We sell to companies that build welding cells, and they keep asking for a six-axis arc welding arm they can bolt into a cell and run, complete with wire feeder and MIG/MAG torch. The controller and the welding source stand in cabinets of their own and aren't your job. Plan on 1,200 arms a year.

It has to carry 6 kg at the tool flange, with the load's centre up to 100 mm in front of the flange and 100 mm off its axis. Reach is about 1,380 mm from the swivel axis to the wrist centre. It should swing at least 150° each way, with 120°/s or more on the three main axes and 330°/s on the wrist, and come back to a point within ±0.15 mm. The tool flange is ISO 9409-1-40-4-M6. The cells' pedestals have four M16 bolts on a 320 mm square, and an arm that has been taken off must go back without new teaching. Keep it under 165 kg with feeder and torch. Servo power is 200 V. The torch takes 350 A and 0.8 to 1.2 mm wire at up to 15 m a minute, and thin wire mustn't jam. Welding current must stay out of the arm's bearings. Expect spatter, fume and 40 °C. If the power fails the arm must not drop, and it must still know where it is next morning. A bumped torch shouldn't mean a broken wrist.

Works cost should stay under €9,500, everything included. We're a foundry with a machine shop, and we assemble by hand. Tooling has to pay for itself within two years' arms, and nobody here can make precision gearboxes.

The designer's answer:

## What 6 kg at the flange asks of each axis

The load's 59 N sits up to 0.29 m from the bend axis, because the flange is 170 mm out and the load 100 mm further and 100 mm aside. That is 17 N m, and about 19 with the wrist's own 3 kg. Roll sees the same when the wrist is bent. Twist sees 59 N × 0.1 m = 6 N m.

For the shoulder I take estimated masses (kg) and distances (m) with the arm level and straight: (17 × 0.30 + 18 × 0.68 + 8 × 1.05 + 3 × 1.27 + 8 × 0.65 + 6 × 1.49) × 9.81 = about 430 N m. The feeder stands high above the elbow, so the worst pose has the forearm tipped some 30° down. It asks for about 450 N m at the shoulder and 145 at the elbow.

## Where the motors sit

The elbow motor could stay at the turret and work through a parallel linkage. That would take 7.8 kg of motor and reducer off the elbow, which is 46 N m at the shoulder. It would also add rods and bearings and cut the elbow's travel. I put the drive at the elbow and size the shoulder for it.

The two wrist motors could sit behind the elbow and drive through nested shafts. They weigh 1.5 kg together, or about 15 N m at the shoulder, so they ride in the fork and save two hollow shafts with their bearings.

The links are 160 mm forward to the shoulder, 600 mm to the elbow, then 605 mm along the forearm, 130 mm above the elbow. Stretched, that is 160 + 600 + √(605² + 130²) = 1,379 mm.

## One upper arm, on one side

Two side plates would stiffen the arm, but they need a second casting and outboard bearings. One arm, screwed straight to both reducers' outputs, uses the bearings already inside the reducers. The forearm stays in the swivel's middle plane, 119 mm from the arm's, so about 43 kg beyond the elbow twists the arm with 50 N m. Diagonal ribs stiffen it against that.

Eight M12 screws on an 88 mm circle hold the shoulder joint by friction: 8 × 62 kN × 0.15 × 0.044 m = 3,270 N m, against a peak of 1,400.

## Reducers, motors and lost motion

One arc minute at full reach is 0.4 mm, so ordinary planetary gearboxes with a few arc minutes of play are out. The main axes get bought two-stage cycloidal reducers, and the wrist gets strain wave sets.

| Axis | Motor | Ratio | Rated torque | Needed to hold |
|---|---|---|---|---|
| Swivel | 1 kW | 120 | 300 N m | none on a level floor |
| Shoulder | 1.5 kW | 141 | 530 N m | 450 |
| Elbow | 750 W | 105 | 200 N m | 145 |
| Roll | 200 W | 50 | 24 N m | 19 |
| Bend | 150 W | 80 | 28 N m | 19 |
| Twist | 100 W | 50 | 12 N m | 6 |

The shoulder's figure is 4.77 N m × 141 × about 0.8. At 50 to 1 the bend motor would give only 0.48 × 50 × 0.73 = 17.5 N m, so it gets 80 to 1. The price is speed: 375°/s takes the motor to its limit of 5,000 rpm.

## Keeping the column's centre free

A motor on the swivel axis would push the harness outside, where it would have to wrap round the column. Instead the motor stands 126 mm behind the axis. A 36-tooth pinion turns a 90-tooth gear on a hollow 48 to 1 reducer, and the cables rise through a pipe of 44 mm bore. The gears' 0.16 mm of backlash, at a 90 mm radius and behind 48 to 1, moves the wrist by 0.05 mm.

From the turret, a 42 mm conduit follows the upper arm to the elbow. The wrist motors' four leads run down the hollow roll shaft and twist along its length. The welding hoses and the torch cable hang free outside, where they can be changed quickly.

## Getting thin wire to the torch

A feeder on the floor would have to push 0.8 mm wire through several metres of moving hose. On the elbow it pushes through a torch cable of one to one and a half metres. With its brackets and hoses the feeder weighs about 8 kg, which costs the shoulder some 51 N m. Its 32 mm roll at 200 rpm feeds 20 m a minute.

An insulating flange with two separate screw rings carries the torch, so no metal bridges it. The feeder's drive is insulated from its feet. Behind the torch, a sprung shock sensor gives way by 5° and opens the stop circuit.

## Iron below, aluminium above

Base and turret are grey iron, sand cast. They are stiff and cheap, and their mass stays near the column. From the shoulder outward, iron would weigh 2.7 times as much as aluminium, and the motors would grow with it. So the upper arm, elbow housing, forearm tube, fork and wrist body are A356, gravity die cast and treated to T6.

Pressure die casting would make thinner walls, but a tool for an arm 779 mm long is unlikely to pay back over 2,400 pieces. Gravity moulds cost far less, and they suit our foundry. They ask for 2° of draft, walls of mostly 6 to 10 mm (3.5 to 4 on the covers) and sand cores for the hollow pieces. Seats are milled or turned afterwards.

Small round pieces are turned, and plates and sheet brackets are laser cut. Motors, reducers, bearings, belts, feeder, sensor and torch are bought.

## Power cuts and runaways

Every axis motor has a brake and an absolute encoder. Two lithium cells on a board in the base keep the encoders' counts, and either can be changed while the other holds them. The board is drawn, the cells and their holders aren't yet. The three main axes also end at soft 20 mm steel pins that meet buffers. In a runaway the pin bends and is renewed.

## Assembly and service

The turret is built with its reducer and motor, then lowered onto the base and screwed from below. The shoulder drive and upper arm follow. The elbow housing gets its drives on a bench and is hung on the arm, followed by forearm, fork and wrist. Slides tension the three belts. The leads are drawn in before the covers close.

Grooves across each joint take a 3 mm gauge key for setting zero. Two 10 mm dowel holes in the foot put an arm back where it was taught.

## Check against the brief

- **6 kg, offset as stated:** met for holding on all axes. The shoulder has the least reserve, 530 against 450 N m. Fast moves need a torque sum over a weld cycle, then a test.
- **Reach of about 1,380 mm:** met, 1,379 mm.
- **Swing of 150°:** met by the joint, 170° each way. How the free hoses follow is to be tested.
- **Speed:** met by gearing. The slowest main axis makes 140°/s against 120, the slowest wrist axis 375°/s against 330.
- **±0.15 mm:** to be tested. The reducers' lost motion decides it, and at full reach 0.15 mm is only 0.37 arc minutes: the six axes' errors must be summed first.
- **Flange, pedestal bolts and 200 V:** met, by four M6 on a 40 mm circle, 18 mm holes on a 320 mm square and 200 V motors. Return without new teaching rests on dowels in the pedestal, to which the buyer must still agree, and is to be tested.
- **165 kg:** met on an estimate of 148 kg.
- **Wire and current:** met, 20 m a minute against 15, with a 350 A torch. Jam-free feeding of 0.8 mm wire is to be tested.
- **Insulation:** met by layout, to be measured.
- **Spatter, fume and 40 °C:** to be tested. The hanging hoses are the exposed part. The heat of the covered motors has to be worked out.
- **Power failure:** brakes are there; the two cells and their holders must still be added to the board. The shoulder's brake must hold 450 ÷ 141 = 3.2 N m; the brakes' holding torque is to be asked of the maker and tested.
- **Bumped torch:** the sensor is there; the arm's stopping travel must be compared with its 5°, and a crash at speed is to be tested.
- **€9,500, and tooling paid back in two years:** not costed; quotes and shop hours are still to be added up. Gravity moulds, iron for the lower half, a single upper arm and bought gearboxes serve it.

Known weak spots: the torch cable halves the usable twist range of ±400°, the open upper arm is softer in twist than a closed box, and the elbow housing is a demanding cored casting. Before release the arm's twist under 50 N m needs a sum, and the housing a trial casting.

design.py (build123d, millimetres) builds the pieces and their assembly, and ends with product, the parts list, where each made piece names the folder of its shop programs. Its other words: bodies: what moves as one, the first standing still; joins: how the copies of a body hold; joints: a tree, each at 0 in the pose drawn; couples: gears, screws, belts and cables; cables: drawn only; order: each copy with the way it comes from, and how far; show: about six seconds of the product at work; stands: false if it is held, hung or bolted down; mounted: what a wall, door or bench holds; yearly: how many are made in a year; spec: the ratings, loads, sizes and flows of such a product; drives: what moves each axis; tools: tool points with their payload. Part 1 of 6:

FILE: design.py
"""Six-axis arc welding robot: 6 kg payload, 1,380 mm reach, with wire feeder and MIG/MAG torch."""

import math
from functools import cache
from typing import NamedTuple

from build123d import *


# ---------------------------------------------------------------- Axes and pose
SHOULDER_X, SHOULDER_Z = 160, 450  # from axis 1 and from the foot
UPPER_ARM = 600
ELBOW_OFFSET = 130  # elbow to the forearm's line
FOREARM = 605  # along that line to the wrist centre
FLANGE_X = 170  # wrist centre to the tool flange
SWIVEL, LEAN, DROP, ROLL, BEND = -20, 26.5, 66, 95, 35
RANGE = {"swivel": (-170, 170), "shoulder": (-85, 155), "elbow": (-20, 170), "roll": (-210, 210), "bend": (-130, 130), "twist": (-400, 400)}
POSE = {"swivel": SWIVEL, "shoulder": LEAN, "elbow": 90 + DROP - LEAN, "roll": ROLL, "bend": BEND, "twist": 0}

# Each link has a frame of its own: X along the link, Y along its hinge.
BASE = Rot(0, 0, -SWIVEL)
TURRET = Location()
ARM = Pos(SHOULDER_X, 0, SHOULDER_Z) * Rot(0, LEAN - 90, 0)
ELBOW = ARM * Pos(UPPER_ARM, 0, 0) * Rot(0, POSE["elbow"], 0)
FORK = ELBOW * Pos(FOREARM, 0, ELBOW_OFFSET) * Rot(ROLL, 0, 0)
WRIST = FORK * Rot(0, -BEND, 0)

# ---------------------------------------------------------------- Shop sizes
DRAFT = 2  # degrees, on cast walls
STOCK = 2.5  # on cast faces that are machined
LEAD = 0.8  # lead-in chamfer of seats and spigots
PLAY = 0.04  # off the diameter of a pilot or a slip fit
CASE_PLAY = 0.12  # the same on the large pilots of the cycloidal reducers
CLOSE = 0.01  # the same on the pilots that centre a strain wave reducer
GUIDE_PLAY = 0.3  # on the diameter of a seat that only guides a pilot, where two dowels locate the piece
DIAMOND_PLAY, DIAMOND_PRESS = 0.02, 0.015  # off the diameter of a diamond pin's head, and on that of its shank
SLOT_GIVE = 0.5  # each way, along the slot for the second of two dowels
MARK = 3  # width of the zero marks, and of the gauge key that is laid into both halves of one
PITCH = {3: 0.5, 4: 0.7, 5: 0.8, 6: 1, 8: 1.25, 10: 1.5, 12: 1.75, 25: 1.5, 32: 1.5}
CLEAR = {3: 3.4, 4: 4.5, 5: 5.5, 6: 6.6, 8: 9, 10: 11, 12: 13.5}
HEAD = {3: 5.5, 4: 7, 5: 8.5, 6: 10, 8: 13, 10: 16, 12: 18}  # ISO 4762
SINK = {3: 6.5, 4: 8, 5: 10, 6: 11, 8: 15, 10: 18, 12: 20}  # counterbores for them
HEX_KEY = {3: 2.5, 4: 3, 5: 4, 6: 5, 8: 6, 10: 8, 12: 10}
DRILL_POINT = 140
UP = (Align.CENTER, Align.CENTER, Align.MIN)
DOWN = (Align.CENTER, Align.CENTER, Align.MAX)


def across_x(x, way=1, y=0, z=0):
    return Plane((x, y, z), x_dir=(0, 1, 0), z_dir=(way, 0, 0))


def across_y(y, way=1, x=0, z=0):
    return Plane((x, y, z), x_dir=(1, 0, 0), z_dir=(0, way, 0))


def across_z(z, way=1, x=0, y=0):
    return Plane((x, y, z), x_dir=(1, 0, 0), z_dir=(0, 0, way))


def polar(radius, angle):
    return radius * math.cos(math.radians(angle)), radius * math.sin(math.radians(angle))


def ring(diameter, count, start=0):
    return tuple(polar(diameter / 2, start + 360 * k / count) for k in range(count))


def grid(xs, ys):
    return tuple((x, y) for x in xs for y in ys)


def within(frame, plane):
    """A plane of a link, as it lies in the product."""
    return Plane(frame * plane.location)


def spun(plane, angle):
    """The same plane, with its X turned about its normal."""
    return Plane(plane.location * Rot(0, 0, angle))


def lean(height):
    """How far a drafted wall leans in over that height."""
    return height * math.tan(math.radians(DRAFT))


class Holes(NamedTuple):
    """Drilled holes that enter at plane and run against its normal."""

    plane: Plane
    spots: list
    d: float
    depth: float
    kind: str = "drilled"  # or tapped, reamed
    through: bool = True
    sink: tuple = (0, 0)  # counterbore: diameter, depth
    fine: float = 0  # the pitch of a fine thread

    @property
    def pitch(self):
        return self.fine or PITCH.get(self.d, 0.5)

    @property
    def drill(self):
        return {"tapped": round(self.d - self.pitch, 2), "reamed": self.d - (0.2 if self.d <= 13 else 0.25)}.get(self.kind, self.d)

    @property
    def drill_depth(self):
        return self.depth if self.through or self.kind == "drilled" else self.depth + 2 * (self.pitch if self.kind == "tapped" else 0.5)

    def cutter(self):
        sink_d, sink_depth = self.sink
        mouth = [(sink_d / 2, 0), (sink_d / 2, -sink_depth), (self.d / 2, -sink_depth)] if sink_d else [(self.d / 2, 0)]
        point = self.drill / 2 / math.tan(math.radians(DRILL_POINT / 2))
        foot = [(0, -self.depth)] if self.through else [(self.drill / 2, -self.depth), (self.drill / 2, -self.drill_depth), (0, -self.drill_depth - point)]
        return turned([(0, 0), *mouth, (self.d / 2, -self.depth), *foot])

    def threads(self):
        """The same holes as a bought unit lists them."""
        ends = [[list(self.plane.from_local_coords((x, y, z))) for z in (0, -self.depth)] for x, y in self.spots]
        return [{"male": False, "d": self.d, "pitch": self.pitch, "from": mouth, "to": foot} for mouth, foot in ends]


class Bore(NamedTuple):
    """A stepped bore that enters at plane: (diameter, depth) for each step, the widest first."""

    plane: Plane
    steps: list
    lead: float = LEAD
    spots: list = [(0, 0)]

    def cutter(self):
        mouth, points, level = self.steps[0][0] / 2, [], -self.lead
        for d, depth in self.steps:
            points += [(d / 2, level), (d / 2, -depth)]
            level = -depth
        return turned([(0, 0), (mouth + self.lead, 0), *points, (0, level)])


class Slot(NamedTuple):
    """A milled slot that enters at plane. It fits a dowel across, and leaves it room along the plane's X."""

    plane: Plane
    d: float
    depth: float
    spots: list = [(0, 0)]

    def cutter(self):
        with BuildPart() as slot:
            extrude(stadium(-SLOT_GIVE, SLOT_GIVE, self.d / 2), amount=-self.depth)
        return slot.part


class Screws(NamedTuple):
    """A set of socket screws that draws grip of metal onto a joint face. Planes look toward the heads."""

    size: int
    length: int
    grip: float
    spots: list

    def seats(self, joint):
        return [joint.location * Pos(x, y, self.grip) for x, y in self.spots]

    def tapped(self, joint, through=0):
        return Holes(joint, self.spots, self.size, through or self.length - self.grip + 2 * PITCH[self.size], "tapped", bool(through))

    def clear(self, joint, sunk=0):
        return Holes(joint.offset(self.grip + sunk), self.spots, CLEAR[self.size], self.grip + sunk, sink=(SINK[self.size], sunk) if sunk else (0, 0))


class Mark(NamedTuple):
    """Half of a joint's zero mark: a groove in plane, along its X from a round end at start out over the edge at edge."""

    plane: Plane
    start: float
    edge: float
    depth: float = 1.5
    spots: list = [(0, 0)]

    @property
    def ends(self):
        return self.edge + math.copysign(MARK, self.edge - self.start), self.start

    def cutter(self):
        with BuildPart() as groove:
            extrude(Pos(0, 0, -self.depth) * stadium(*sorted(self.ends), MARK / 2), amount=self.depth + 1)
        return groove.part


def turned(profile):
    """The solid that a closed (radius, z) profile sweeps about Z."""
    with BuildPart() as solid:
        with BuildSketch(Plane.XZ):
            with BuildLine():
                Polyline(*dict.fromkeys((round(r, 6), round(z, 6)) for r, z in profile), close=True)
            make_face()
        revolve(axis=Axis.Z)
    return solid.part


def broken(corners):
    """A profile from (radius, z) corners; a third number is that corner's chamfer."""
    points = []
    for before, (r, z, *edge), after in zip([corners[-1], *corners], corners, [*corners[1:], corners[0]]):
        for other in (before, after) if edge else ():
            step = edge[0] / math.hypot(other[0] - r, other[1] - z)
            points.append((r + (other[0] - r) * step, z + (other[1] - z) * step))
        if not edge:
            points.append((r, z))
    return points


def machine(*features):
    """Cuts holes, bores and marks into the part that is being built."""
    for feature in features:
        cutter = feature.cutter()
        add([feature.plane.location * Pos(x, y) * cutter for x, y in feature.spots], mode=Mode.SUBTRACT)


def cone(plane, diameter, height, edge=0):
    """A drafted boss or core of that diameter at plane, with a rounded far edge."""
    with BuildPart() as boss:
        Cone(diameter / 2, diameter / 2 - lean(height), height, align=UP)
        if edge:
            fillet(boss.edges().sort_by(Axis.Z)[-1], edge)
    return plane.location * boss.part


def drafted(outline, plane, height, edge=0):
    """A flat outline drawn from plane with draft, with a rounded far edge."""
    with BuildPart() as block:
        extrude(outline, amount=height, dir=(0, 0, 1), taper=DRAFT)
        if edge:
            fillet(block.faces().sort_by(Axis.Z)[-1].edges(), edge)
    return plane.location * block.part


def blend(casting, radius):
    """Rounds the seams that the last feature made with the rest."""
    fillet(casting.edges(Select.NEW), radius)


def rounded(corners, radius):
    """A polygon with round corners; a third number gives a corner a radius of its own."""
    if sum(a[0] * b[1] - b[0] * a[1] for a, b in zip(corners, [*corners[1:], corners[0]])) < 0:
        corners = corners[::-1]
    with BuildSketch() as outline:
        Polygon(*[corner[:2] for corner in corners], align=None)
        for x, y, *own in corners:
            if own[0] if own else radius:
                fillet(outline.vertices().sort_by_distance((x, y, 0))[0], own[0] if own else radius)
    return outline.sketch


def inset(corners, wall):
    """The corners of a polygon, counter-clockwise, after each side has moved in by wall."""
    moved = []
    for before, (x, y, *own), after in zip([corners[-1], *corners], corners, [*corners[1:], corners[0]]):
        a, b = math.atan2(y - before[1], x - before[0]), math.atan2(after[1] - y, after[0] - x)
        reach = wall / (1 + math.cos(b - a))
        moved.append((x - reach * (math.sin(a) + math.sin(b)), y + reach * (math.cos(a) + math.cos(b)), *[max(r - math.copysign(1, math.sin(b - a)) * wall, 5) for r in own]))
    return moved


def two_sided(outline, near, far, edge):
    """An XZ outline drawn to both sides of the parting y = 0."""
    with BuildPart() as block:
        add(drafted(outline, Plane.XZ, near, edge))
        add(mirror(drafted(outline, Plane.XZ, far, edge), Plane.XZ, mode=Mode.PRIVATE))
    return block.part


def slab(plane, corners, radius, height):
    with BuildPart() as block:
        extrude(rounded(corners, radius), amount=height, dir=(0, 0, 1))
    return plane.location * block.part


def frame(x0, x1, y0, y1):
    return [(x0, y0), (x1, y0), (x1, y1), (x0, y1)]


def post(plane, diameter, height):
    return plane.location * Solid.make_cylinder(diameter / 2, height)


def flowing(rows):
    """A smooth body along X through rows of (x, half width, half height, fullness); fullness 2 is an ellipse, 4 nearly square."""
    sections = []
    for x, wide, high, full in rows:
        reach = [(abs(c / wide) ** full + abs(s / high) ** full) ** (-1 / full) for c, s in ring(2, 24)]
        sections.append(Wire([Edge.make_spline([Vector(x, r * c, r * s) for r, (c, s) in zip(reach, ring(2, 24))], periodic=True, parameters=list(range(25)))]))
    return Solid.make_loft(sections)


def stadium(x0, x1, radius):
    with BuildSketch() as outline:
        with Locations(((x0 + x1) / 2, 0)):
            SlotCenterToCenter(x1 - x0, 2 * radius)
    return outline.sketch


class Strip(NamedTuple):
    """A bent strip that starts along X with its underside on z = 0. A bend (angle, inside radius) lies between each two flats; positive folds up."""

    thickness: float
    width: float
    flats: tuple
    bends: tuple = ()
    holes: tuple = ()  # flat, distance along it, y, diameter
    corner: float = 4

    def planes(self):
        """The underside of each flat, at its start."""
        places = [Location()]
        for length, (angle, radius) in zip(self.flats, self.bends):
            pivot = self.thickness + radius if angle > 0 else -radius
            places.append(places[-1] * Pos(length, 0, pivot) * Rot(0, -angle, 0) * Pos(0, 0, -pivot))
        return [Plane(place) for place in places]

    def solid(self):
        planes, half, last = self.planes(), self.width / 2, len(self.flats) - 1
        with BuildPart() as strip:
            for k, (plane, length) in enumerate(zip(planes, self.flats)):
                first, final = self.corner * (k == 0), self.corner * (k == last)
                add(slab(plane, [(0, -half, first), (length, -half, final), (length, half, final), (0, half, first)], 0, self.thickness))
            for plane, length, (angle, radius) in zip(planes, self.flats, self.bends):
                end = plane.location * Pos(length, 0, self.thickness / 2) * Rot(0, 90, 0) * Face.make_rect(self.thickness, self.width)
                pivot = plane.from_local_coords((length, 0, self.thickness + radius if angle > 0 else -radius))
                revolve(end, Axis(pivot, (0, -angle, 0)), abs(angle))
            machine(*[Holes(planes[k].offset(self.thickness), [(x, y)], d, self.thickness) for k, x, y, d in self.holes])
        return strip.part


class Gear(NamedTuple):
    module: float
    teeth: int
    backlash: float = 0.08

    @property
    def radius(self):
        return self.module * self.teeth / 2

    def flank(self, radius):
        """Half a tooth's angle at that radius, in degrees, for a 20 degree involute."""
        base = self.radius * math.cos(math.radians(20))
        rolls = [math.tan(a) - a for a in (math.radians(20), math.acos(min(base / radius, 1)))]
        return math.degrees(math.pi / 2 / self.teeth - self.backlash / 2 / self.radius + rolls[0] - rolls[1])

    def outline(self):
        root, foot, tip = (self.radius + k * self.module for k in (-1.25, -0.95, 1))
        land = self.flank(foot) + math.degrees(0.1 * self.module / root)
        rise, fall = ([polar(r, side * self.flank(r)) for r in (foot, self.radius, tip)] for side in (-1, 1))
        with BuildLine() as tooth:
            Line(polar(root, -land), rise[0])
            ThreePointArc(*rise)
            Line(rise[2], fall[2])
            ThreePointArc(*fall[::-1])
            Polyline(fall[0], polar(root, land), polar(root, 360 / self.teeth - land))
        return Face(Wire([edge.rotate(Axis.Z, 360 * k / self.teeth) for k in range(self.teeth) for edge in tooth.edges()]))

    def gaps(self, low, high):
        """What the hob takes out of the blank between two heights."""
        rim = Face(Wire.make_circle(self.radius + 2 * self.module), [self.outline().outer_wire()])
        return Solid.extrude(Pos(0, 0, low) * rim, (0, 0, high - low))


# ---------------------------------------------------------------- Standard parts
@cache
def make_screw(size, length):
    """ISO 4762 socket cap screw."""
    tip, head = min(0.12 * size, 0.6), HEAD[size] / 2
    with BuildPart() as screw:
        add(turned(broken([(0, -length), (size / 2, -length, tip), (size / 2, 0), (head, 0), (head, size, 0.08 * size), (0, size)])))
        with BuildSketch(Plane.XY.offset(size)):
            RegularPolygon(HEX_KEY[size] / 2, 6, major_radius=False)
        extrude(amount=-0.55 * size, mode=Mode.SUBTRACT)
    return screw.part


@cache
def make_button_screw(size, length):
    """ISO 7380 button head screw."""
    head, high, top = 0.875 * size, 0.55 * size, 0.35 * size
    with BuildPart() as screw:
        with BuildSketch(Plane.XZ):
            with BuildLine():
                Polyline((top, high), (0, high), (0, -length), (0.4 * size, -length), (size / 2, 0.1 * size - length), (size / 2, 0), (head, 0), (head, 0.08 * size))
                RadiusArc((head, 0.08 * size), (top, high), -0.95 * size)
            make_face()
        revolve(axis=Axis.Z)
        with BuildSketch(Plane.XY.offset(high)):
            RegularPolygon(size / 3, 6, major_radius=False)
        extrude(amount=-0.35 * size, mode=Mode.SUBTRACT)
    return screw.part


SET_SCREW = 5  # length, ISO 4026
FLAT = 3.5  # from the axis of an 8 mm shaft to its flat
WRIST_PLUG = 6  # the wrist's grease plugs are set screws of this size, with thread sealant


@cache
def make_set_screw(size=3):
    with BuildPart() as screw:
        add(turned(broken([(0, -SET_SCREW), (size / 2, -SET_SCREW, min(0.12 * size, 0.6)), (size / 2, 0), (0, 0)])))
        with BuildSketch():
            RegularPolygon(size / 4, 6, major_radius=False)
        extrude(amount=-2, mode=Mode.SUBTRACT)
    return screw.part


def on_flat(z):
    """Where a set screw sits when it bears on a shaft's flat."""
    return Pos(FLAT + SET_SCREW, 0, z) * Rot(0, 90, 0)


@cache
def make_washer(bore, outer, thickness):
    return turned(frame(bore / 2, outer / 2, 0, thickness))


@cache
def make_o_ring(bore, cord):
    with BuildPart() as o_ring:
        Torus((bore + cord) / 2, cord / 2)
    return o_ring.part


@cache
def make_dowel(d, length):
    return turned(broken([(0, 0), (d / 2, 0, 0.1 * d), (d / 2, length, 0.1 * d), (0, length)]))


@cache
def make_diamond_pin(d, length, shank):
    """A round shank, and a head that is relieved to two lands: they fit the hole along Y, and leave room along X."""
    foot, head = (d + DIAMOND_PRESS) / 2, (d - DIAMOND_PLAY) / 2
    with BuildPart() as pin:
        add(turned(broken([(0, 0), (foot, 0, 0.1 * d), (foot, shank), (head, shank), (head, length, 0.1 * d), (0, length)])))
        with BuildSketch(across_z(shank)):
            Circle(d)
            Polygon((0.4 * d, 0), (0, 0.7 * d), (-0.4 * d, 0), (0, -0.7 * d), align=None, mode=Mode.SUBTRACT)
        extrude(amount=length, mode=Mode.SUBTRACT)
    return pin.part


class Dowels(NamedTuple):
    """ISO 2338 pins, or diamond pins, across a joint face. They are pressed that deep into the piece behind the plane, and slip into the other."""

    d: float
    length: float
    sunk: float
    spots: list
    pilot: tuple = ()  # for diamond pins: the spot toward which they are relieved, where a pilot or a round pin locates the joint

    def pins(self, joint):
        if self.pilot:
            return [joint.location * Pos(x, y, -self.sunk) * Rot(0, 0, math.degrees(math.atan2(y - self.pilot[1], x - self.pilot[0]))) * make_diamond_pin(self.d, self.length, self.sunk) for x, y in self.spots]
        return [joint.location * Pos(x, y, -self.sunk) * make_dowel(self.d, self.length) for x, y in self.spots]

    def pressed(self, joint):
        return Holes(joint, self.spots, self.d, self.sunk, "reamed", False)

    def slip(self, joint, through=0):
        """The holes of the piece before the plane: blind ones enter at the joint, the others at its back."""
        if through:
            return Holes(joint.offset(through), self.spots, self.d, through, "reamed")
        return Holes(Plane(joint.location * Rot(180, 0, 0)), [(x, -y) for x, y in self.spots], self.d, self.length - self.sunk + 1, "reamed", False)

    def round_and_diamond(self):
        """A pair as one round pin and one diamond pin."""
        first, second = self.spots
        return self._replace(spots=[first]), self._replace(spots=[second], pilot=first)

    def hole_and_slot(self, joint):
        """For a pair whose distance another maker sets: a blind hole for the first pin, and for the second a slot that points at it."""
        holes = self.slip(joint)
        first, second = (holes.plane.from_local_coords((x, y, 0)) for x, y in holes.spots)
        return holes._replace(spots=holes.spots[:1]), Slot(Plane(second, x_dir=first - second, z_dir=holes.plane.z_dir), self.d, holes.depth)


@cache
def make_key(width, length):
    """DIN 6885 A."""
    with BuildPart() as key:
        with BuildSketch():
            SlotOverall(length, width)
        extrude(amount=width)
        chamfer(key.faces().sort_by(Axis.Z)[0].edges() + key.faces().sort_by(Axis.Z)[-1].edges(), 0.05 * width)
    return key.part


@cache
def make_screw_plug(thread, length, collar, high, socket):
    """A collared plug; its collar bears on z = 0."""
    with BuildPart() as plug:
        add(turned(broken([(0, -length), (thread / 2, -length, 0.6), (thread / 2, 0), (collar / 2, 0), (collar / 2, high, 0.3 * high), (0, high)])))
        with BuildSketch(Plane.XY.offset(high)):
            RegularPolygon(socket / 2, 6, major_radius=False)
        extrude(amount=-4, mode=Mode.SUBTRACT)
    return plug.part


@cache
def make_panel_nut(thread, flats, thickness=4):
    with BuildPart() as nut:
        with BuildSketch():
            RegularPolygon(flats / 2, 6, major_radius=False)
            Circle(thread / 2, mode=Mode.SUBTRACT)
        extrude(amount=thickness)
    return nut.part


LUG_THICK, LUG_LONG, LUG_BARREL = 0.8, 17, 4.6
LOCK_WASHER = (5.3, 10, 0.6)


def make_ring_terminal():
    """DIN 46234 5-2.5, lying on z = 0 with its barrel along Y."""
    with BuildPart() as terminal:
        with BuildSketch():
            Circle(5)
            Rectangle(LUG_BARREL, LUG_LONG - 5, align=(Align.CENTER, Align.MIN))
            Circle(5.3 / 2, mode=Mode.SUBTRACT)
        extrude(amount=LUG_THICK)
        add(post(across_y(LUG_LONG, -1, z=LUG_BARREL / 2 + 0.2), LUG_BARREL, 8))
    return terminal.part


class Socket(NamedTuple):
    thread: float
    flange: float
    front: float
    back: float
    flats: float  # of its nut
    contacts: tuple  # each ring: its diameter, how many, and their diameter


@cache
def make_panel_socket(size):
    """A keyed circular socket; its flange bears on z = 0 and its solder side points to -z."""
    thread, flange, front, back = size[:4]
    shell = thread / 2 - 1
    with BuildPart() as socket:
        add(turned(broken([(0, -back), (shell - 2, -back), (shell - 2, -10), (thread / 2, -10, 0.5), (thread / 2, 0), (flange / 2, 0), (flange / 2, 3, 0.6), (shell, 3), (shell, front, 0.8), (shell - 1.5, front), (shell - 1.5, 6), (0, 6)])))
        with Locations((shell - 1.8, 0, 6)):
            Box(1.6, 2, front - 8, align=UP)
        for circle, count, pin in size.contacts:
            with Locations((0, 0, 6)), PolarLocations(circle / 2, count, 180 / count):
                Cylinder(pin / 2, front - 10, align=UP)
    return socket.part


@cache
def make_shaft_seal(shaft, outer, width):
    """DIN 3760 A; the open side with the spring faces the grease at +z."""
    r, room = shaft / 2, (outer - shaft) / 2
    case = [(0.93, 0), (1, 0.1), (1, 0.9), (0.93, 1), (0.76, 1), (0.72, 0.95), (0.72, 0.28)]
    lip = [(0.3, 0.28), (0.25, 0.42), (0.4, 0.6), (0.4, 0.88), (0.3, 0.95), (0.23, 0.95), (0, 0.72), (0.205, 0.28), (0.22, 0)]
    return turned([*[(r + a * room, b * width) for a, b in case], *[(r + a * width, b * width) for a, b in lip]])


class Bearing(NamedTuple):
    bore: float
    outer: float
    width: float
    split: float  # diameter at which the rings part
    gap: float  # between the rings
    ball: float = 0
    balls: int = 0
    angular: bool = False  # its outer ring has no shoulder toward +z

    @property
    def press(self):
        return 0.03 if self.bore > 20 else 0.015

    @property
    def journal(self):
        """The radius of a shaft that the inner ring is pressed on; m5 on the small ones."""
        return (self.bore + (self.press if self.bore > 20 else 0.008)) / 2

    @property
    def seat(self):
        """The diameter of a bore that the outer ring is pressed into."""
        return self.outer - self.press


# No bearing's seals are drawn, nor are the balls of the 698
THIN_BEARING = Bearing(60, 78, 10, 69, 2.7, 4.5, 28)
BEND_BEARING = THIN_BEARING._replace(angular=True)
SHAFT_BEARING = Bearing(8, 19, 6, 11.55, 0.05)  # 698, sealed; C4, for the press fits on both its rings
GEAR_BEARING = Bearing(100, 116, 8, 108, 2.4, 4, 49)
FLANGE_BEARING = Bearing(30, 55, 10, 42.1, 0.5, 3.8)  # crossed rollers


@cache
def make_bearing_ring(size, inner):
    low, high = (size.bore, size.split - size.gap) if inner else (size.split + size.gap, size.outer)
    with BuildPart() as race:
        with BuildSketch(Plane.XZ):
            with Locations(((low + high) / 4, size.width / 2)):
                Rectangle((high - low) / 2, size.width)
            chamfer(vertices(), 0.04 * size.width)
            if size.ball:
                with Locations((size.split / 2, size.width / 2)):
                    Circle(0.52 * size.ball, mode=Mode.SUBTRACT)
                    if size.angular and not inner:
                        Rectangle(size.ball, size.width, align=(Align.CENTER, Align.MIN), mode=Mode.SUBTRACT)
        revolve(axis=Axis.Z)
    return race.part


@cache
def make_roller_ring(size, inner):
    """The row of crossed rollers is one ridge on the inner ring"""
    pitch, gap, half, middle = size.split / 2, size.gap / 2, size.ball / math.sqrt(2), size.width / 2
    if inner:
        back, track = size.bore / 2, [(pitch - gap, middle - half), (pitch, middle - half), (pitch + half, middle), (pitch, middle + half), (pitch - gap, middle + half)]
    else:
        back, track = size.outer / 2, [(pitch + gap, middle - half), (pitch + gap + half, middle), (pitch + gap, middle + half)]
    return turned(broken([(back, 0, 0.5), (track[0][0], 0), *track, (track[0][0], size.width), (back, size.width, 0.5)]))


@cache
def make_balls(circle, ball, count, z):
    """Balls in their cage."""
    with BuildPart() as balls:
        add(turned(frame(circle / 2 - 0.17 * ball, circle / 2 + 0.17 * ball, z - 0.2 * ball, z + 0.6 * ball)))
        with Locations((0, 0, z)), PolarLocations(circle / 2, count):
            Sphere(ball / 2)
    return balls.part


@cache
def make_standoff(length):
    with BuildPart() as standoff:
        with BuildSketch():
            RegularPolygon(2.75, 6, major_radius=False, rotation=30)
            Circle(1.5, mode=Mode.SUBTRACT)
        extrude(amount=length)
    return standoff.part


CLAMP_WIDE, CLAMP_BAND, CLAMP_TAB = 15, 2.5, 2


def clamp_centre(bore):
    """Y and z of a cable clamp's loop, from its screw."""
    return -bore / 2 - 11, bore / 2 + CLAMP_BAND


def make_cable_clamp(bore):
    """DIN 3016, rubber-lined; its tabs lie on z = 0 and its loop runs along X."""
    y, z = clamp_centre(bore)
    with BuildPart() as clamp:
        with BuildSketch(Plane.YZ):
            with Locations((y, z)):
                Circle(z)
            add(rounded(frame(y, 8, 0, CLAMP_TAB), 0))
            with Locations((y, z)):
                Circle(bore / 2, mode=Mode.SUBTRACT)
        extrude(amount=CLAMP_WIDE / 2, both=True)
        machine(CABLE_CLAMP_SCREW.clear(Plane.XY))
    return clamp.part


CABLE_CLAMP_SCREW = Screws(6, 8, CLAMP_TAB, [(0, 0)])
PILLAR, PILLAR_STUD = 100, 10


def make_pillar():
    """Hexagon standoff M6; its stud points to -z."""
    with BuildPart() as pillar:
        with BuildSketch():
            RegularPolygon(5, 6, major_radius=False)
        extrude(amount=PILLAR)
        add(turned(broken([(0, -PILLAR_STUD), (3, -PILLAR_STUD, 0.6), (3, 0), (0, 0)])))
        machine(CABLE_CLAMP_SCREW.tapped(across_z(PILLAR)))
    return pillar.part


def make_grease_nipple():
    """DIN 71412 A M6; its taper thread begins at z = 0."""
    with BuildPart() as nipple:
        with BuildSketch():
            RegularPolygon(3.5, 6, major_radius=False)
        extrude(amount=3)
        add(turned(broken([(0, -5.5), (3, -5.5, 0.5), (3, 3), (2.4, 5), (3.25, 7), (2.2, 9.5), (0, 9.5)])))
    return nipple.part


BUSH = (6, 10, 6)  # sintered bronze, ISO 2795


def make_bush():
    """Its outside is 0.03 over size, for the press fit."""
    bore, outer, long = BUSH
    return turned(broken([(bore / 2, 0, 0.3), (outer / 2 + 0.015, 0, 0.3), (outer / 2 + 0.015, long, 0.3), (bore / 2, long, 0.3)]))


# Each end stop is a soft steel pin that meets a buffer. In a runaway the pin bends at 530 N m: it takes up the arm's 160 J in 17 degrees,
# holds the force on the buffer's screw under 25 kN, and is then renewed
BUFFER_D, STOP_PIN = 20, Dowels(20, 80, 34, [(0, 0)])


@cache
def make_buffer(length):
    """Polyurethane bonded on a hardened steel sleeve 17 across, for an M10 screw, drawn as one"""
    return turned(broken([(5.25, 0), (BUFFER_D / 2, 0, 1), (BUFFER_D / 2, length, 1.5), (5.25, length)]))


# ---------------------------------------------------------------- AC servo motors with brake and absolute encoder
SOCKET_H = 8


class Plug(NamedTuple):
    """An angled plug: the thread of its nut, and the diameter and length of its cable sleeve."""

    thread: float
    sleeve: float
    tail: float

    @property
    def axis(self):
        return SOCKET_H + self.sleeve / 2 + 0.5


LARGE_PLUG, MOTOR_PLUG, ENCODER_PLUG = Plug(23, 17, 28), Plug(16, 11, 20), Plug(12, 9, 18)  # no encoder plug fits a power socket


class Servo(NamedTuple):
    """The flange bears on z = 0, the shaft points to +z and the sockets to +x."""

    watts: int
    torque: float
    flange: float
    plate: float
    pcd: float
    screw: int
    pilot: float
    shaft: float
    reach: float
    key: tuple  # width, length; none on the shaft with a flat
    end_screw: int
    stator: float
    brake: float
    encoder: float
    grams: int
    plugs: tuple = ()  # power with brake, and encoder; the wrist's motors have one flat plug for both

    @property
    def flats(self):
        return min(self.flange, self.pcd - HEAD[self.screw] - 1)

    @property
    def length(self):
        return self.stator + self.brake + self.encoder

    @property
    def key_place(self):
        return Pos(self.shaft / 2 - 0.6 * self.key[0], 0, self.reach - 2 - self.key[1] / 2) * Rot(0, 90, 0)

    @property
    def sockets(self):
        power, encoder = Pos(self.flats / 2, 0, -self.stator - self.brake / 2), Pos(0.43 * self.flats, 0, self.encoder / 2 - self.length)
        return [socket * Rot(0, 90, 0) for socket in ([power, encoder] if self.plugs else [power])]

    @property
    def end_hole(self):
        return Holes(across_z(self.reach), [(0, 0)], self.end_screw, 2.7 * self.end_screw, "tapped", False)

    def screws(self, length):
        return Screws(self.screw, length, self.plate, ring(self.pcd, 4, 45))


SERVO_1 = Servo(1000, 3.18, 90, 10, 100, 6, 80, 19, 55, (6, 32), 6, 128, 55, 40, 5100, (LARGE_PLUG, ENCODER_PLUG))
SERVO_2 = Servo(1500, 4.77, 100, 10, 115, 8, 95, 19, 45, (6, 32), 6, 125, 45, 35, 6500, (LARGE_PLUG, ENCODER_PLUG))
SERVO_3 = Servo(750, 2.4, 80, 8, 90, 5, 70, 19, 35, (6, 25), 6, 85, 38, 28, 3100, (MOTOR_PLUG, ENCODER_PLUG))
SERVO_4 = Servo(200, 0.64, 60, 7, 70, 4, 50, 11, 30, (4, 20), 4, 62, 34, 28, 1300, (MOTOR_PLUG, ENCODER_PLUG))
SERVO_5 = Servo(150, 0.48, 40, 6, 46, 3, 30, 8, 30, (), 0, 64, 26, 22, 800)
SERVO_6 = SERVO_5._replace(watts=100, torque=0.32, stator=52, grams=700)
SERVO_PILOT, SERVO_SHOULDER = 3, 5
FLAT_PLUG, FLAT_NOSE = (12, 12, 5.8), [(-4.5, 1), (4.5, 1), (4.5, 3.3), (3, 4.8), (-4.5, 4.8)]  # length, width and height of socket and plug, and the plug's keyed nose


def octagon(flats):
    with BuildSketch() as outline:
        RegularPolygon(flats / 2, 8, major_radius=False, rotation=22.5)
        fillet(outline.vertices(), 0.08 * flats)
    return outline.sketch


def flat_nose():
    return slab(across_x(-FLAT_PLUG[0] / 2), FLAT_NOSE, 0, 8)


def servo_socket(size, which):
    """A keyed round socket, or the flat one, which opens toward the motor's flange."""
    at = size.sockets[which]
    with BuildPart() as socket:
        if size.plugs:
            r = size.plugs[which].thread / 2
            with Locations(at * Pos(0, 0, SOCKET_H)):
                Cylinder(r, SOCKET_H + 1, align=DOWN)
                Cylinder(r - 2, 5, align=DOWN, mode=Mode.SUBTRACT)
                with Locations((r - 2, 0)):
                    Box(2, 2, 5, align=DOWN)
        else:
            with Locations(at * Pos(0, 0, -1)):
                Box(*FLAT_PLUG[:2], FLAT_PLUG[2] + 1, align=UP)
            add(at * flat_nose(), mode=Mode.SUBTRACT)
    return socket.part


@cache
def make_servo_stator(size):
    journal = size.shaft / 2 + 3
    with BuildPart() as stator:
        with BuildSketch():
            Rectangle(size.flange, size.flange)
            Circle(size.pcd / 2 + 1.35 * size.screw, mode=Mode.INTERSECT)
        extrude(amount=-size.plate)
        extrude(octagon(size.flats), amount=size.stator, dir=(0, 0, -1))
        for joint in (0.3, 0.9):  # joints between the stack and its end shields
            with BuildSketch(Plane.XY.offset(-joint * size.stator)):
                Rectangle(2 * size.flange, 2 * size.flange)
                add(octagon(size.flats - 2), mode=Mode.SUBTRACT)
            extrude(amount=0.02 * size.flange, mode=Mode.SUBTRACT)
        add(turned(broken([(0, 0), (size.pilot / 2 - PLAY / 2, 0), (size.pilot / 2 - PLAY / 2, SERVO_PILOT, 0.5), (0, SERVO_PILOT)])))
        air_gap = [(0.25 * size.flats + 0.4, z * size.stator) for z in (-0.2, -0.85)]
        add(turned([(0, SERVO_PILOT), (journal + 0.04, SERVO_PILOT), (journal + 0.04, air_gap[0][1]), *air_gap, (journal + 0.04, air_gap[1][1]), (journal + 0.04, -size.stator), (0, -size.stator)]), mode=Mode.SUBTRACT)
        machine(size.screws(0).clear(across_z(0, -1)))
    return stator.part


@cache
def make_servo_brake(size):
    with BuildPart() as brake:
        add(Pos(0, 0, -size.stator) * extrude(octagon(size.flats), amount=size.brake, dir=(0, 0, -1), mode=Mode.PRIVATE))
        add(servo_socket(size, 0))
        machine(Bore(across_z(-size.stator), [(0.7 * size.flats + 1, 0.3 * size.brake), (size.shaft + 1, size.brake)], 0))
    return brake.part


@cache
def make_servo_encoder(size):
    with BuildPart() as encoder:
        with BuildSketch(Plane.XY.offset(-size.length)):
            add(octagon(0.86 * size.flats))
        extrude(amount=size.encoder)
        fillet(encoder.faces().sort_by(Axis.Z)[0].edges(), 0.04 * size.flats)
        if size.plugs:
            add(servo_socket(size, 1))
        machine(Bore(across_z(size.encoder - size.length), [(0.6 * size.flats, 0.7 * size.encoder)], 0))
    return encoder.part


@cache
def make_servo_rotor(size):
    """Shaft, magnet drum, brake disc and code disc."""
    r, journal, drum, back = size.shaft / 2 - 0.005, size.shaft / 2 + 3, 0.25 * size.flats, -size.stator
    disc = back - size.brake - 0.3 * size.encoder
    steps = [(journal, SERVO_SHOULDER), (drum, 0.2 * back - 0.5), (journal, 0.85 * back + 0.5), (0.35 * size.flats, back - 1), (r, back - 0.3 * size.brake + 0.3), (0.26 * size.flats, disc)]
    profile = [(0, size.reach), (r, size.reach, 0.5)]
    for radius, z in steps:
        profile += [(profile[-1][0], z), (radius, z)]
    with BuildPart() as rotor:
        add(turned(broken([*profile, (profile[-1][0], disc - 1.5), (0, disc - 1.5)])))
        if size.key:
            add(size.key_place * make_key(*size.key), mode=Mode.SUBTRACT)
            machine(size.end_hole)
        else:
            add(slab(across_z(SERVO_SHOULDER + 5), frame(FLAT, 2 * FLAT, -5, 5), 0, size.reach), mode=Mode.SUBTRACT)
    return rotor.part


@cache
def make_motor_plug(size):
    """It screws onto a socket that stands on z = 0, and its lead leaves along +x."""
    r, top = size.thread / 2, size.axis + size.sleeve / 2 + 1
    with BuildPart() as plug:
        add(turned(broken([(0, SOCKET_H), (r, SOCKET_H), (r, 1), (r + 2, 1, 0.5), (r + 2, SOCKET_H, 0.5), (r + 0.5, SOCKET_H), (r + 0.5, top, 2), (0, top)])))
        add(post(across_x(0, z=size.axis), size.sleeve, size.tail))
    return plug.part


@cache
def make_flat_plug():
    """It latches in a flat socket that stands on z = 0, and takes its two leads from -x."""
    long, wide, high = FLAT_PLUG
    with BuildPart() as plug:
        add(slab(across_x(-1.5 * long), frame(-wide / 2, wide / 2, 0.2, high), 1, long))
        add(flat_nose())
    return plug.part


# ---------------------------------------------------------------- Two-stage cycloidal reducers
class Cycloid(NamedTuple):
    """The case's flange bears on z = 0; the carrier's face looks to +z. Teeth and the discs' lobes aren't drawn"""

    ratio: int
    rated: int
    flange: float
    body: float
    below: float
    face: float
    carrier: float
    crank_circle: float
    sun: float
    bore: float
    case_screws: Screws
    carrier_screws: Screws
    grams: int
    grease: tuple = ()  # where grease passes through, if not by the middle

    @property
    def dowels(self):
        return Dowels(8, 20, 10, [polar(self.carrier / 2 - 9, side * 112.5) for side in (-1, 1)])

    @property
    def levels(self):
        """Where planets, hold flange, both discs and output flange begin."""
        first, last = 20 - self.below, self.face - 25
        return 1 - self.below, 9 - self.below, first, (first + last) / 2, last

    @property
    def races(self):
        return 14.5 - self.below, self.face - 17


GREASE_RADIUS, GREASE_WAY = 45, 6
SHOULDER_RING = Screws(12, 30, 14, ring(88, 8))
ELBOW_RING = Screws(8, 30, 18, ring(52, 8))
REDUCER_1 = Cycloid(48, 490, 222, 188, 13, 59, 150, 112, 74, 54, Screws(8, 35, 18, ring(206, 8, 22.5)), Screws(10, 35, 18, ring(120, 8, 22.5)), 9500, ((0, -GREASE_RADIUS),))
REDUCER_2 = Cycloid(141, 600, 190, 160, 14, 63, 128, 76, 26, 30, Screws(8, 35, 18, ring(175, 12, 15)), SHOULDER_RING, 9300)
REDUCER_3 = Cycloid(105, 245, 145, 124, 12, 63, 96, 58, 22, 26, Screws(6, 30, 16, ring(135, 12, 15)), ELBOW_RING, 4700)
MAIN_BALL, CRANK_D, PIN_D, CORD = 9, 14, 5, 2
GROOVE = (1.5, 2.8)  # depth and width for that cord: it is squeezed 25% and fills 75%
INPUT_SLEEVE = 30  # the input gear's seal track
GEAR_SCREWS = Screws(5, 16, 6, ring(64, 6))


def o_ring_groove(size):
    """Bore of the O-ring in the case's pilot, and its height."""
    return size.body - 2 * GROOVE[0], -6


def face_ring_bore(size):
    """Bore of the O-ring in the carrier's face, inside its screws and round the grease way."""
    return 2 * GREASE_RADIUS + GREASE_WAY + 4 if size.grease else size.bore + 6


@cache
def make_cycloid_case(size):
    r, inner, top = size.body / 2 - CASE_PLAY / 2, size.carrier / 2 + 4, size.face - 5
    (groove, z), half, (_, _, first, _, last) = o_ring_groove(size), GROOVE[1] / 2, size.levels
    outside = [(r, -size.below, LEAD), (r, z - half), (groove / 2, z - half), (groove / 2, z + half), (r, z + half), (r, 0), (size.flange / 2, 0, 0.5), (size.flange / 2, size.case_screws.grip, 0.5), (r, size.case_screws.grip), (r, top, 1.5)]
    with BuildPart() as case:
        add(turned(broken([(inner, -size.below), *outside, (inner - 3.95, top), (inner - 3.95, top - 5), (inner, top - 5)])))
        with Locations((0, 0, first)), PolarLocations(inner, 40):
            Cylinder(PIN_D / 2, last - first, align=UP)
        with Locations(*[(0, 0, z) for z in size.races]):
            Torus(inner - 2, 0.51 * MAIN_BALL, mode=Mode.SUBTRACT)
        machine(size.case_screws.clear(across_z(0)))
    return case.part


@cache
def make_cycloid_carrier(size):
    _, hold, first, _, last = size.levels
    r = size.carrier / 2 - PLAY / 2
    with BuildPart() as carrier:
        add(turned(frame(size.bore / 2, r, hold, first)))
        add(turned(broken([(size.bore / 2, last), (r, last), (r, size.face, LEAD), (size.bore / 2, size.face)])))
        with Locations((0, 0, first)), PolarLocations(size.crank_circle / 2, 3, 60):
            Cylinder(CRANK_D / 2 + 2, last - first, align=UP)
        with Locations((0, 0, hold)), PolarLocations(size.crank_circle / 2, 3):
            Cylinder(CRANK_D / 2, first - hold, align=UP, mode=Mode.SUBTRACT)
        with Locations(*[(0, 0, z) for z in size.races]):
            Torus(size.carrier / 2 + 2, 0.51 * MAIN_BALL, mode=Mode.SUBTRACT)
        add(turned(frame(face_ring_bore(size) / 2, face_ring_bore(size) / 2 + GROOVE[1], size.face - GROOVE[0], size.face)), mode=Mode.SUBTRACT)
        face = across_z(size.face)
        machine(size.carrier_screws.tapped(face), Holes(face, size.grease, GREASE_WAY, size.face - hold) if size.grease else size.dowels.pressed(face))
    return carrier.part


@cache
def make_cycloid_crank(size):
    """One of the three crankshafts, with its planet gear."""
    planets, hold, _, _, last = size.levels
    planet = (size.crank_circle - size.sun) / 2 - 0.2
    return turned([(0, planets), (planet, planets), (planet, hold - 0.5), (CRANK_D / 2, hold - 0.5), (CRANK_D / 2, last), (0, last)])


@cache
def make_cycloid_disc(size):
    _, _, first, second, _ = size.levels
    with BuildPart() as disc:
        with BuildSketch():
            Circle(size.carrier / 2 + 3.8 - PIN_D / 2)
            Circle(size.bore / 2, mode=Mode.SUBTRACT)
            with PolarLocations(size.crank_circle / 2, 3):
                Circle(CRANK_D / 2, mode=Mode.SUBTRACT)
            with PolarLocations(size.crank_circle / 2, 3, 60):
                Circle(CRANK_D / 2 + 3.5, mode=Mode.SUBTRACT)
            for spot in size.grease:
                with Locations(spot):
                    Circle(GREASE_WAY, mode=Mode.SUBTRACT)
        extrude(amount=second - first - 0.4)
    return disc.part


def motor_level(size, motor):
    """Where the face of a motor on the reducer's axis lies."""
    return -15 - motor.reach


@cache
def make_input_gear(size, motor):
    """The reducer's keyed input gear, which an end screw holds on the motor's shaft."""
    start, end, hold = motor_level(size, motor) + SERVO_SHOULDER, motor_level(size, motor) + motor.reach + 0.5, size.levels[1]
    with BuildPart() as gear:
        add(turned(broken([(motor.shaft / 2, start, 0.5), (INPUT_SLEEVE / 2, start, 1), (INPUT_SLEEVE / 2, end + 1.2), (size.sun / 2, end + 1.2), (size.sun / 2, hold - 0.5, 0.5), (3.3, hold - 0.5), (3.3, end), (motor.shaft / 2, end)])))
        add(slab(across_z(start), frame(0, motor.shaft / 2 + 0.45 * motor.key[0], -motor.key[0] / 2, motor.key[0] / 2), 0, end - start - 1), mode=Mode.SUBTRACT)
    return gear.part


SUN_TOP = -17


def make_hollow_sun():
    """The input of reducer 1, which takes the centre gear."""
    with BuildPart() as sun:
        add(turned(broken([(REDUCER_1.bore / 2, SUN_TOP), (REDUCER_1.sun / 2 - PLAY / 2, SUN_TOP, 0.5), (REDUCER_1.sun / 2 - PLAY / 2, REDUCER_1.levels[1] - 0.05), (REDUCER_1.bore / 2, REDUCER_1.levels[1] - 0.05)])))
        machine(GEAR_SCREWS.tapped(across_z(SUN_TOP, -1), REDUCER_1.levels[1] - SUN_TOP))
    return sun.part


# ---------------------------------------------------------------- Strain wave reducers
# Hollow unit 20: its flange bears on z = 0 and its output looks to +z.
HOLLOW_RATIO, HOLLOW_OD, HOLLOW_BODY, HOLLOW_DEPTH, HOLLOW_FACE, HOLLOW_END = 50, 95, 74, 25.5, 19, -31.5
HOLLOW_BORE, HOLLOW_SHAFT, HOLLOW_OUTPUT, HOLLOW_INPUT = 21, 26, 62, 34
HOLLOW_CASE_SCREWS = Screws(3, 16, 8, ring(84, 12))
ROLL_SHAFT_SCREWS = Screws(4, 12, 7, ring(46, 8))
ROLL_PILOT, ROLL_DOWEL = (36, 4), Dowels(4, 10, 5, [polar(23, 22.5)], pilot=(0, 0))  # the recess in the output, which centres the roll shaft, and the pin that clocks it
ROLL_PULLEY_SCREWS = Screws(3, 10, 6, ring(27.5, 6))


def make_hollow_housing():
    body, grip = HOLLOW_BODY / 2 - PLAY / 2, HOLLOW_CASE_SCREWS.grip
    with BuildPart() as case:
        add(turned(broken([(HOLLOW_SHAFT / 2 + 0.45, -HOLLOW_DEPTH), (body, -HOLLOW_DEPTH, LEAD), (body, 0), (HOLLOW_OD / 2, 0), (HOLLOW_OD / 2, grip), (body, grip), (body, HOLLOW_FACE - 1, LEAD), (HOLLOW_OUTPUT / 2 + 0.45, HOLLOW_FACE - 1), (HOLLOW_OUTPUT / 2 + 0.45, 2), (HOLLOW_SHAFT / 2 + 0.45, 2)])))
        machine(HOLLOW_CASE_SCREWS.clear(across_z(0)))
    return case.part


def make_hollow_output():
    with BuildPart() as output:
        add(turned(broken([(HOLLOW_SHAFT / 2 + 0.45, 2.3), (HOLLOW_OUTPUT / 2, 2.3, 0.5), (HOLLOW_OUTPUT / 2, HOLLOW_FACE, 0.5), (HOLLOW_SHAFT / 2 + 0.45, HOLLOW_FACE)])))
        face = across_z(HOLLOW_FACE)
        machine(Bore(face, [ROLL_PILOT], 0.3), ROLL_SHAFT_SCREWS.tapped(face), ROLL_DOWEL.pressed(face))
    return output.part


def make_hollow_input():
    with BuildPart() as shaft:
        add(turned(broken([(HOLLOW_BORE / 2, HOLLOW_END), (HOLLOW_INPUT / 2 - PLAY / 2, HOLLOW_END, 0.3), (HOLLOW_INPUT / 2 - PLAY / 2, -HOLLOW_DEPTH - 0.4), (HOLLOW_SHAFT / 2, -HOLLOW_DEPTH - 0.4), (HOLLOW_SHAFT / 2, HOLLOW_FACE + 1, 0.5), (HOLLOW_BORE / 2, HOLLOW_FACE + 1)])))
        machine(ROLL_PULLEY_SCREWS.tapped(across_z(HOLLOW_END, -1)))
    return shaft.part


# Cup set 17: the circular spline bears on z = 0, the cup hangs below and the input comes from above.
CUP_OD, CUP_SPLINE, CUP_LENGTH, CUP_PITCH, CUP_BOSS, CUP_BORE, CUP_HUB, CUP_HUB_D = 60, 6.5, 32.5, 43.18, 27.2, 10, 4.6, 18.8
CUP_WALL, CUP_ROOM = 0.5, 45.5
CUP_DEPTH = CUP_LENGTH - CUP_SPLINE - CUP_HUB
CUP_SPLINE_SCREWS = Screws(3, 12, CUP_SPLINE, ring(54, 12, 15))
OUTPUT_WASHER = 3
CUP_BOSS_SCREWS = Screws(5, 14, 4 + OUTPUT_WASHER, ring(19, 6))
CUP_DOWELS = Dowels(3, 12, 12 - CUP_BOSS_SCREWS.grip, ring(22, 2, 90), pilot=(0, 0))  # through the boss and its washer
BEND_RATIO, TWIST_RATIO = 80, 50
SHAFT_D = 8


@cache
def make_circular_spline():
    with BuildPart() as spline:
        add(turned(broken([(0.501 * CUP_PITCH, 0), (CUP_OD / 2 - CLOSE / 2, 0, 0.3), (CUP_OD / 2 - CLOSE / 2, CUP_SPLINE, 0.3), (0.501 * CUP_PITCH, CUP_SPLINE)])))
        machine(CUP_SPLINE_SCREWS.clear(across_z(0)))
    return spline.part


@cache
def make_flexspline():
    r, t, low, boss = 0.4965 * CUP_PITCH, CUP_WALL, -CUP_DEPTH, CUP_BOSS / 2
    top = low + CUP_BOSS_SCREWS.grip - OUTPUT_WASHER
    with BuildPart() as cup:
        add(turned([(CUP_BORE / 2, low), (boss, low), (boss, low + t / 2), (r - 4 * t, low + t / 2), (r - t / 2, low + 4 * t), (r - t / 2, -t), (r, 0), (r, CUP_SPLINE), (r - 1.5 * t, CUP_SPLINE), (r - 1.5 * t, low + 4.5 * t), (r - 4.5 * t, low + 1.5 * t), (boss, low + 1.5 * t), (boss, top), (CUP_BORE / 2, top)]))
        joint = across_z(low - OUTPUT_WASHER)
        machine(CUP_BOSS_SCREWS.clear(joint), CUP_DOWELS.slip(joint, CUP_BOSS_SCREWS.grip))
    return cup.part


WAVE_SET_SCREW = CUP_SPLINE + CUP_HUB / 2


@cache
def make_wave_generator():
    """Plug, hub and thin ball bearing; its ellipse of a few tenths and the Oldham coupling in its hub aren't drawn"""
    ball, middle, top = 0.07 * CUP_PITCH, 0.41 * CUP_PITCH, CUP_SPLINE - 0.3
    with BuildPart() as plug:
        add(turned([(SHAFT_D / 2, 0), (0.475 * CUP_PITCH, 0), (0.475 * CUP_PITCH, top), (middle + 0.4 * ball, top), (middle + 0.4 * ball, top / 2), (middle - 0.4 * ball, top / 2), (middle - 0.4 * ball, top), (CUP_HUB_D / 2, top), (CUP_HUB_D / 2, CUP_SPLINE + CUP_HUB), (SHAFT_D / 2, CUP_SPLINE + CUP_HUB)]))
        with Locations((0, 0, CUP_SPLINE / 2)), PolarLocations(middle, 23):
            Sphere(ball / 2)
        add(post(across_x(0, z=WAVE_SET_SCREW), 3, CUP_HUB_D / 2 + 0.5), mode=Mode.SUBTRACT)
    return plug.part

# ---------------------------------------------------------------- Belts, pulleys and mitre gears of axes 4 to 6
BELT_WIDTH, PULLEY_TEETH = 9, 30


class Toothed(NamedTuple):
    """An HTD belt's section, and the pulleys for it. Back and land are measured from the pitch line."""

    pitch: float
    back: float
    land: float
    tooth: float
    groove: float

    @property
    def radius(self):
        return PULLEY_TEETH * self.pitch / (2 * math.pi)

    @property
    def tip(self):
        return self.radius - self.land

    @property
    def grooves(self):
        return ring(2 * (self.tip - self.tooth - 0.2) + self.groove, PULLEY_TEETH, 90)

    def span(self, teeth):
        return (teeth - PULLEY_TEETH) * self.pitch / 2

    def teeth(self, low, high):
        with BuildPart() as wheel:
            with BuildSketch(Plane.XY.offset(low)):
                Circle(self.tip)
                with Locations(*self.grooves):
                    Circle(self.groove / 2, mode=Mode.SUBTRACT)
            extrude(amount=high - low)
        return wheel.part


HTD_3M, HTD_5M = Toothed(3, 0.8, 0.38, 1.1, 2), Toothed(5, 1.17, 0.57, 2.06, 3.2)
PULLEY_FACE, PULLEY_RIM, PULLEY_HUB = 10, 1, 5.5
PULLEY_BELT = PULLEY_RIM + PULLEY_FACE / 2
PULLEY_LENGTH = 2 * PULLEY_BELT + PULLEY_HUB
ROLL_BELT, BEND_BELT, TWIST_BELT = 56, 165, 135  # teeth


def flanged(size):
    """A pulley's teeth between its two rims."""
    with BuildPart() as wheel:
        add(size.teeth(PULLEY_RIM, PULLEY_RIM + PULLEY_FACE))
        with Locations((0, 0, 0), (0, 0, PULLEY_RIM + PULLEY_FACE)):
            Cylinder(size.radius + 2, PULLEY_RIM, align=UP)
    return wheel.part


# A set screw on its shaft's flat holds 2 N m; these pulleys, the mitre gears and the wave generators pass 1 N m at most.
@cache
def make_pulley():
    with BuildPart() as pulley:
        add(flanged(HTD_3M))
        Cylinder(9, PULLEY_LENGTH, align=UP)
        Hole(SHAFT_D / 2)
        add(post(across_x(0, z=PULLEY_LENGTH - PULLEY_HUB / 2), 3, 10), mode=Mode.SUBTRACT)
    return pulley.part


def make_belt(size, teeth):
    """Round a pulley at the origin and one at -x."""
    span, turn = size.span(teeth), math.pi * size.radius

    def point(along, out):
        side, s = divmod(along % (2 * (span + turn)), span + turn)
        x, y = polar(size.radius + out, 90 - math.degrees(max(s - span, 0) / size.radius))
        x += min(s, span) - span / 2
        return (-x if side else x) - span / 2, -y if side else y

    tooth = [(-0.28, -size.land), (-0.13, -size.land - size.tooth), (0.13, -size.land - size.tooth), (0.28, -size.land)]
    with BuildPart() as belt:
        with BuildSketch():
            add(stadium(-span, 0, size.radius + size.back))
            Polygon(*[point(span + (k + u) * size.pitch, out) for k in range(teeth) for u, out in tooth][::-1], align=None, mode=Mode.SUBTRACT)
        extrude(amount=BELT_WIDTH / 2, both=True)
    return belt.part


MITRE = Gear(1.25, 20, 0.12)
MITRE_FACE, MITRE_BACK, MITRE_HUB, MITRE_SET_SCREW = 5.5, 23, 18, 19


@cache
def make_mitre_gear():
    """Its cone's apex is the origin and its hub lies toward +z."""
    cone_length, m = MITRE.radius * math.sqrt(2), MITRE.module
    inner, back = 1 - MITRE_FACE / cone_length, Gear(m, MITRE.teeth * math.sqrt(2), MITRE.backlash)

    def point(height, side=0, share=1):
        """On the back cone's tangent plane, height above the pitch circle."""
        out, across = polar(cone_length + height, side * back.flank(cone_length + height))
        rise = (out - cone_length) / math.sqrt(2)
        return Vector(MITRE.radius + rise, across, MITRE.radius - rise) * share

    heights = [k * m for k in (-1.5, -0.8, -0.4, 0, 0.5, 1)]
    tooth = Solid.make_loft([Wire.make_polygon([point(h, side, share) for side in (-1, 1) for h in heights[::-side]]) for share in (inner, 1)], ruled=True)
    toe, heel, foot = point(-1.25 * m, share=inner - 0.01), point(-1.25 * m, share=1.01), point(-3 * m, share=1.01)
    with BuildPart() as gear:
        add(turned([(SHAFT_D / 2, toe.Z), (toe.X, toe.Z), (heel.X, heel.Z), (foot.X, foot.Z), (MITRE_HUB / 2, foot.Z), (MITRE_HUB / 2, MITRE_BACK), (SHAFT_D / 2, MITRE_BACK)]))
        add([tooth.rotate(Axis.Z, 360 * k / MITRE.teeth) for k in range(MITRE.teeth)])
        add(post(across_x(0, z=MITRE_SET_SCREW), 3, MITRE_HUB), mode=Mode.SUBTRACT)
    return gear.part


FITTING_THREAD, FITTING_BORE, FITTING_LENGTH, FITTING_D, CONDUIT_D = 32, 26, 26, 50, 42


class Grommet(NamedTuple):
    hole: float
    bore: float
    collar: float
    long: float


GROMMET = Grommet(32, 26, 38, 6)


def make_grommet():
    """A rubber bush that is pushed in until its collar bears on z = 0."""
    hole, bore, collar = (d / 2 for d in GROMMET[:3])
    return turned(broken([(bore, -GROMMET.long, 1), (hole, -GROMMET.long, 1), (hole, 0), (collar, 0), (collar, 4, 1.5), (bore, 4, 1.5)]))


@cache
def make_conduit_fitting():
    """For corrugated conduit of nominal size 36; its hexagon bears on z = 0."""
    with BuildPart() as fitting:
        with BuildSketch():
            RegularPolygon(FITTING_D / 2, 6)
            Circle(FITTING_BORE / 2, mode=Mode.SUBTRACT)
        extrude(amount=6)
        add(turned(broken([(FITTING_BORE / 2, -11, 1), (FITTING_THREAD / 2, -11, 0.8), (FITTING_THREAD / 2, 6), (FITTING_D / 2, 6, 1), (FITTING_D / 2, FITTING_LENGTH, 2), (CONDUIT_D / 2 + 0.5, FITTING_LENGTH), (CONDUIT_D / 2 + 0.5, 8), (FITTING_BORE / 2, 8)])))
    return fitting.part


# ---------------------------------------------------------------- Base (frame BASE)
FOOT, FOOT_HIGH, ANCHOR_SPAN = 380, 22, 320
BASE_LOW, BASE_HIGH = (168, 80), (128, 58)  # half width and corner radius at the foot and at the deck
BASE_DECK, BASE_COLLAR, BASE_WALL = 208, 251, 8
BOX_X, BOX_HALF, BOX_TOP, BOX_WALL = -260, 92, 200, 12  # the connector box
BOX_STOCK = 2  # on the connector face, at its top
BOX_WINDOWS = (frame(-62, 62, 36, 102), frame(-62, 62, 114, 172))  # for the sockets, and for the battery board
DISC_Z = 255  # the turret's underside, where reducer 1 bears
REDUCER_1_AT = across_z(DISC_Z, -1).location
WELL_FLOOR, WELL_D, COLLAR_D = DISC_Z - REDUCER_1.face, 232, 250
CEILING = WELL_FLOOR - REDUCER_1.carrier_screws.grip
STOP_RADIUS, STOP_LUG = 158, (178, 22, 190)  # reach, half width and top of the lug for the pin that stops the swivel a little past its range
STOP_PAD = across_z(STOP_LUG[2], x=STOP_RADIUS)
PIPE_D, PIPE_BORE, PIPE_TOP, PIPE_FLANGE = 50, 44, 305, 78
PIPE_SCREWS = Screws(5, 14, 5, ring(66, 3))
PLATE_SCREWS, BATTERY_SCREWS = (Screws(5, 12, 3, grid((-75, 75), rows)) for rows in ((30, 97), (119, 184)))
POINTER_X = -184
POINTER = Strip(4, 24, (38, 46), ((90, 4),), ((0, 8, 0, 5.5), (0, 24, 0, 5.5)))
POINTER_AT = Pos(POINTER_X - POINTER.flats[0] - 2 * POINTER.thickness, 0, BOX_TOP)
POINTER_SCREWS = Screws(5, 12, POINTER.thickness, [(x, y) for _, x, y, _ in POINTER.holes])
POINTER_PAD = Bore(across_z(BOX_TOP + STOCK, x=POINTER_AT.position.X + 22), [(56, STOCK)], 0)
POINTER_NOTCH = 12  # its half of the swivel's zero mark
ANCHOR_HOLES = Holes(across_z(FOOT_HIGH), grid((-ANCHOR_SPAN / 2, ANCHOR_SPAN / 2), (-ANCHOR_SPAN / 2, ANCHOR_SPAN / 2)), 18, FOOT_HIGH, sink=(34, 2))
WELL_SEAT = Bore(across_z(WELL_FLOOR + 3), [(REDUCER_1.carrier, 3), (PIPE_D, 4 + WELL_FLOOR - CEILING + STOCK)])
CEILING_PAD = Bore(across_z(CEILING - STOCK, -1), [(146, STOCK)], 0)
PIPE_GLAND = Bore(across_z(CEILING, -1), [(PIPE_D + 2 * GROOVE[1], GROOVE[0])], 0)  # the pipe's flange squeezes an O-ring in here
PILLAR_AT, HARNESS_D = across_z(CEILING, -1, x=-62), 28  # the harness is clamped here, and twists between this clamp and the turret
BOX_FACE = Plane((BOX_X, 0, 0), x_dir=(0, -1, 0), z_dir=(-1, 0, 0))
# Fresh grease goes in at the far side, rises through reducer 1 and its gears, and pushes the old out at the turret
GREASE_IN_1 = across_y(130, z=(WELL_FLOOR + CEILING) / 2)
LUG_STACK = LOCK_WASHER[2] + LUG_THICK
BASE_EARTH, BASE_EARTH_SCREW = Plane(across_z(CEILING, -1).location * Rot(0, 0, -45) * Pos(0, -67.5)), Screws(5, 10, LUG_STACK, [(0, 0)])  # on bare iron
BASE_HOLES = {
    "foot dowels": Holes(across_z(0, -1), [(125, -174), (-125, 174)], 10, 12, "reamed", False),  # they put the robot back where it was taught
    "stop pin": STOP_PIN.pressed(STOP_PAD),
    "grease inlet": Holes(GREASE_IN_1.offset(4), [(0, 0)], 10, 14, "tapped", False, (15, 4), 1),
    "grease way": Holes(GREASE_IN_1, [(0, 0)], 9, GREASE_IN_1.origin.Y - GREASE_RADIUS, through=False),
    "grease riser": Holes(across_z(WELL_FLOOR), [(0, GREASE_RADIUS)], GREASE_WAY, WELL_FLOOR - GREASE_IN_1.origin.Z, through=False),
    "earth screw": BASE_EARTH_SCREW.tapped(BASE_EARTH),
    "carrier screws": REDUCER_1.carrier_screws.clear(across_z(WELL_FLOOR, -1)),
    "pipe screws": PIPE_SCREWS.tapped(across_z(CEILING, -1)),
    "pillar": Screws(6, PILLAR_STUD, 0, [(0, 0)]).tapped(PILLAR_AT),
    "plate screws": PLATE_SCREWS._replace(spots=PLATE_SCREWS.spots + BATTERY_SCREWS.spots).tapped(BOX_FACE, BOX_WALL),
    "pointer screws": POINTER_SCREWS.tapped(Plane(POINTER_AT), BASE_WALL + 1),
}


def base_shell(wall, low, high):
    """The four-sided cone with round corners, wall inside its outer face, between two heights."""
    with BuildPart() as shell:
        for z in (low, high):
            half, corner = (a + (b - a) * (z - FOOT_HIGH) / (BASE_DECK - FOOT_HIGH) - wall for a, b in zip(BASE_LOW, BASE_HIGH))
            with BuildSketch(Plane.XY.offset(z)):
                RectangleRounded(2 * half, 2 * half, corner)
        loft(ruled=True)
        fillet(shell.faces().sort_by(Axis.Z)[-1].edges(), 6 if wall else 3)
    return shell.part


@cache
def base_pattern():
    reach, half, top = STOP_LUG
    with BuildPart() as base:
        add(drafted(rounded(frame(-FOOT / 2, FOOT / 2, -FOOT / 2, FOOT / 2), 30), across_z(-STOCK), FOOT_HIGH + STOCK, 4))
        add(base_shell(0, FOOT_HIGH - 1, BASE_DECK))
        blend(base, 5)
        add(cone(across_z(BASE_DECK - 10), COLLAR_D - 2, BASE_COLLAR - BASE_DECK + 10, 2))
        spread = lean(BOX_TOP + STOCK)
        add(drafted(rounded(frame(BOX_X - STOCK - spread, -60, -BOX_HALF - spread, BOX_HALF + spread), 14), across_z(-STOCK), BOX_TOP + STOCK, 5))
        blend(base, 4)
        split(bisect_by=Plane((BOX_X - BOX_STOCK, 0, BOX_TOP), z_dir=(1, 0, -lean(1) * 0.52)), keep=Keep.TOP)
        add(cone(POINTER_PAD.plane.offset(-STOCK - 2), 54, STOCK + 2, 1))
        add(drafted(rounded(frame(115, reach + lean(top - 20), -half - lean(top - 20), half + lean(top - 20)), 12), across_z(20), top - 20, 3))
        blend(base, 2)
        add(cone(across_z(BASE_COLLAR + 1, -1), WELL_D, BASE_COLLAR + 1 - WELL_SEAT.plane.origin.Z, 2), mode=Mode.SUBTRACT)
    return base.part
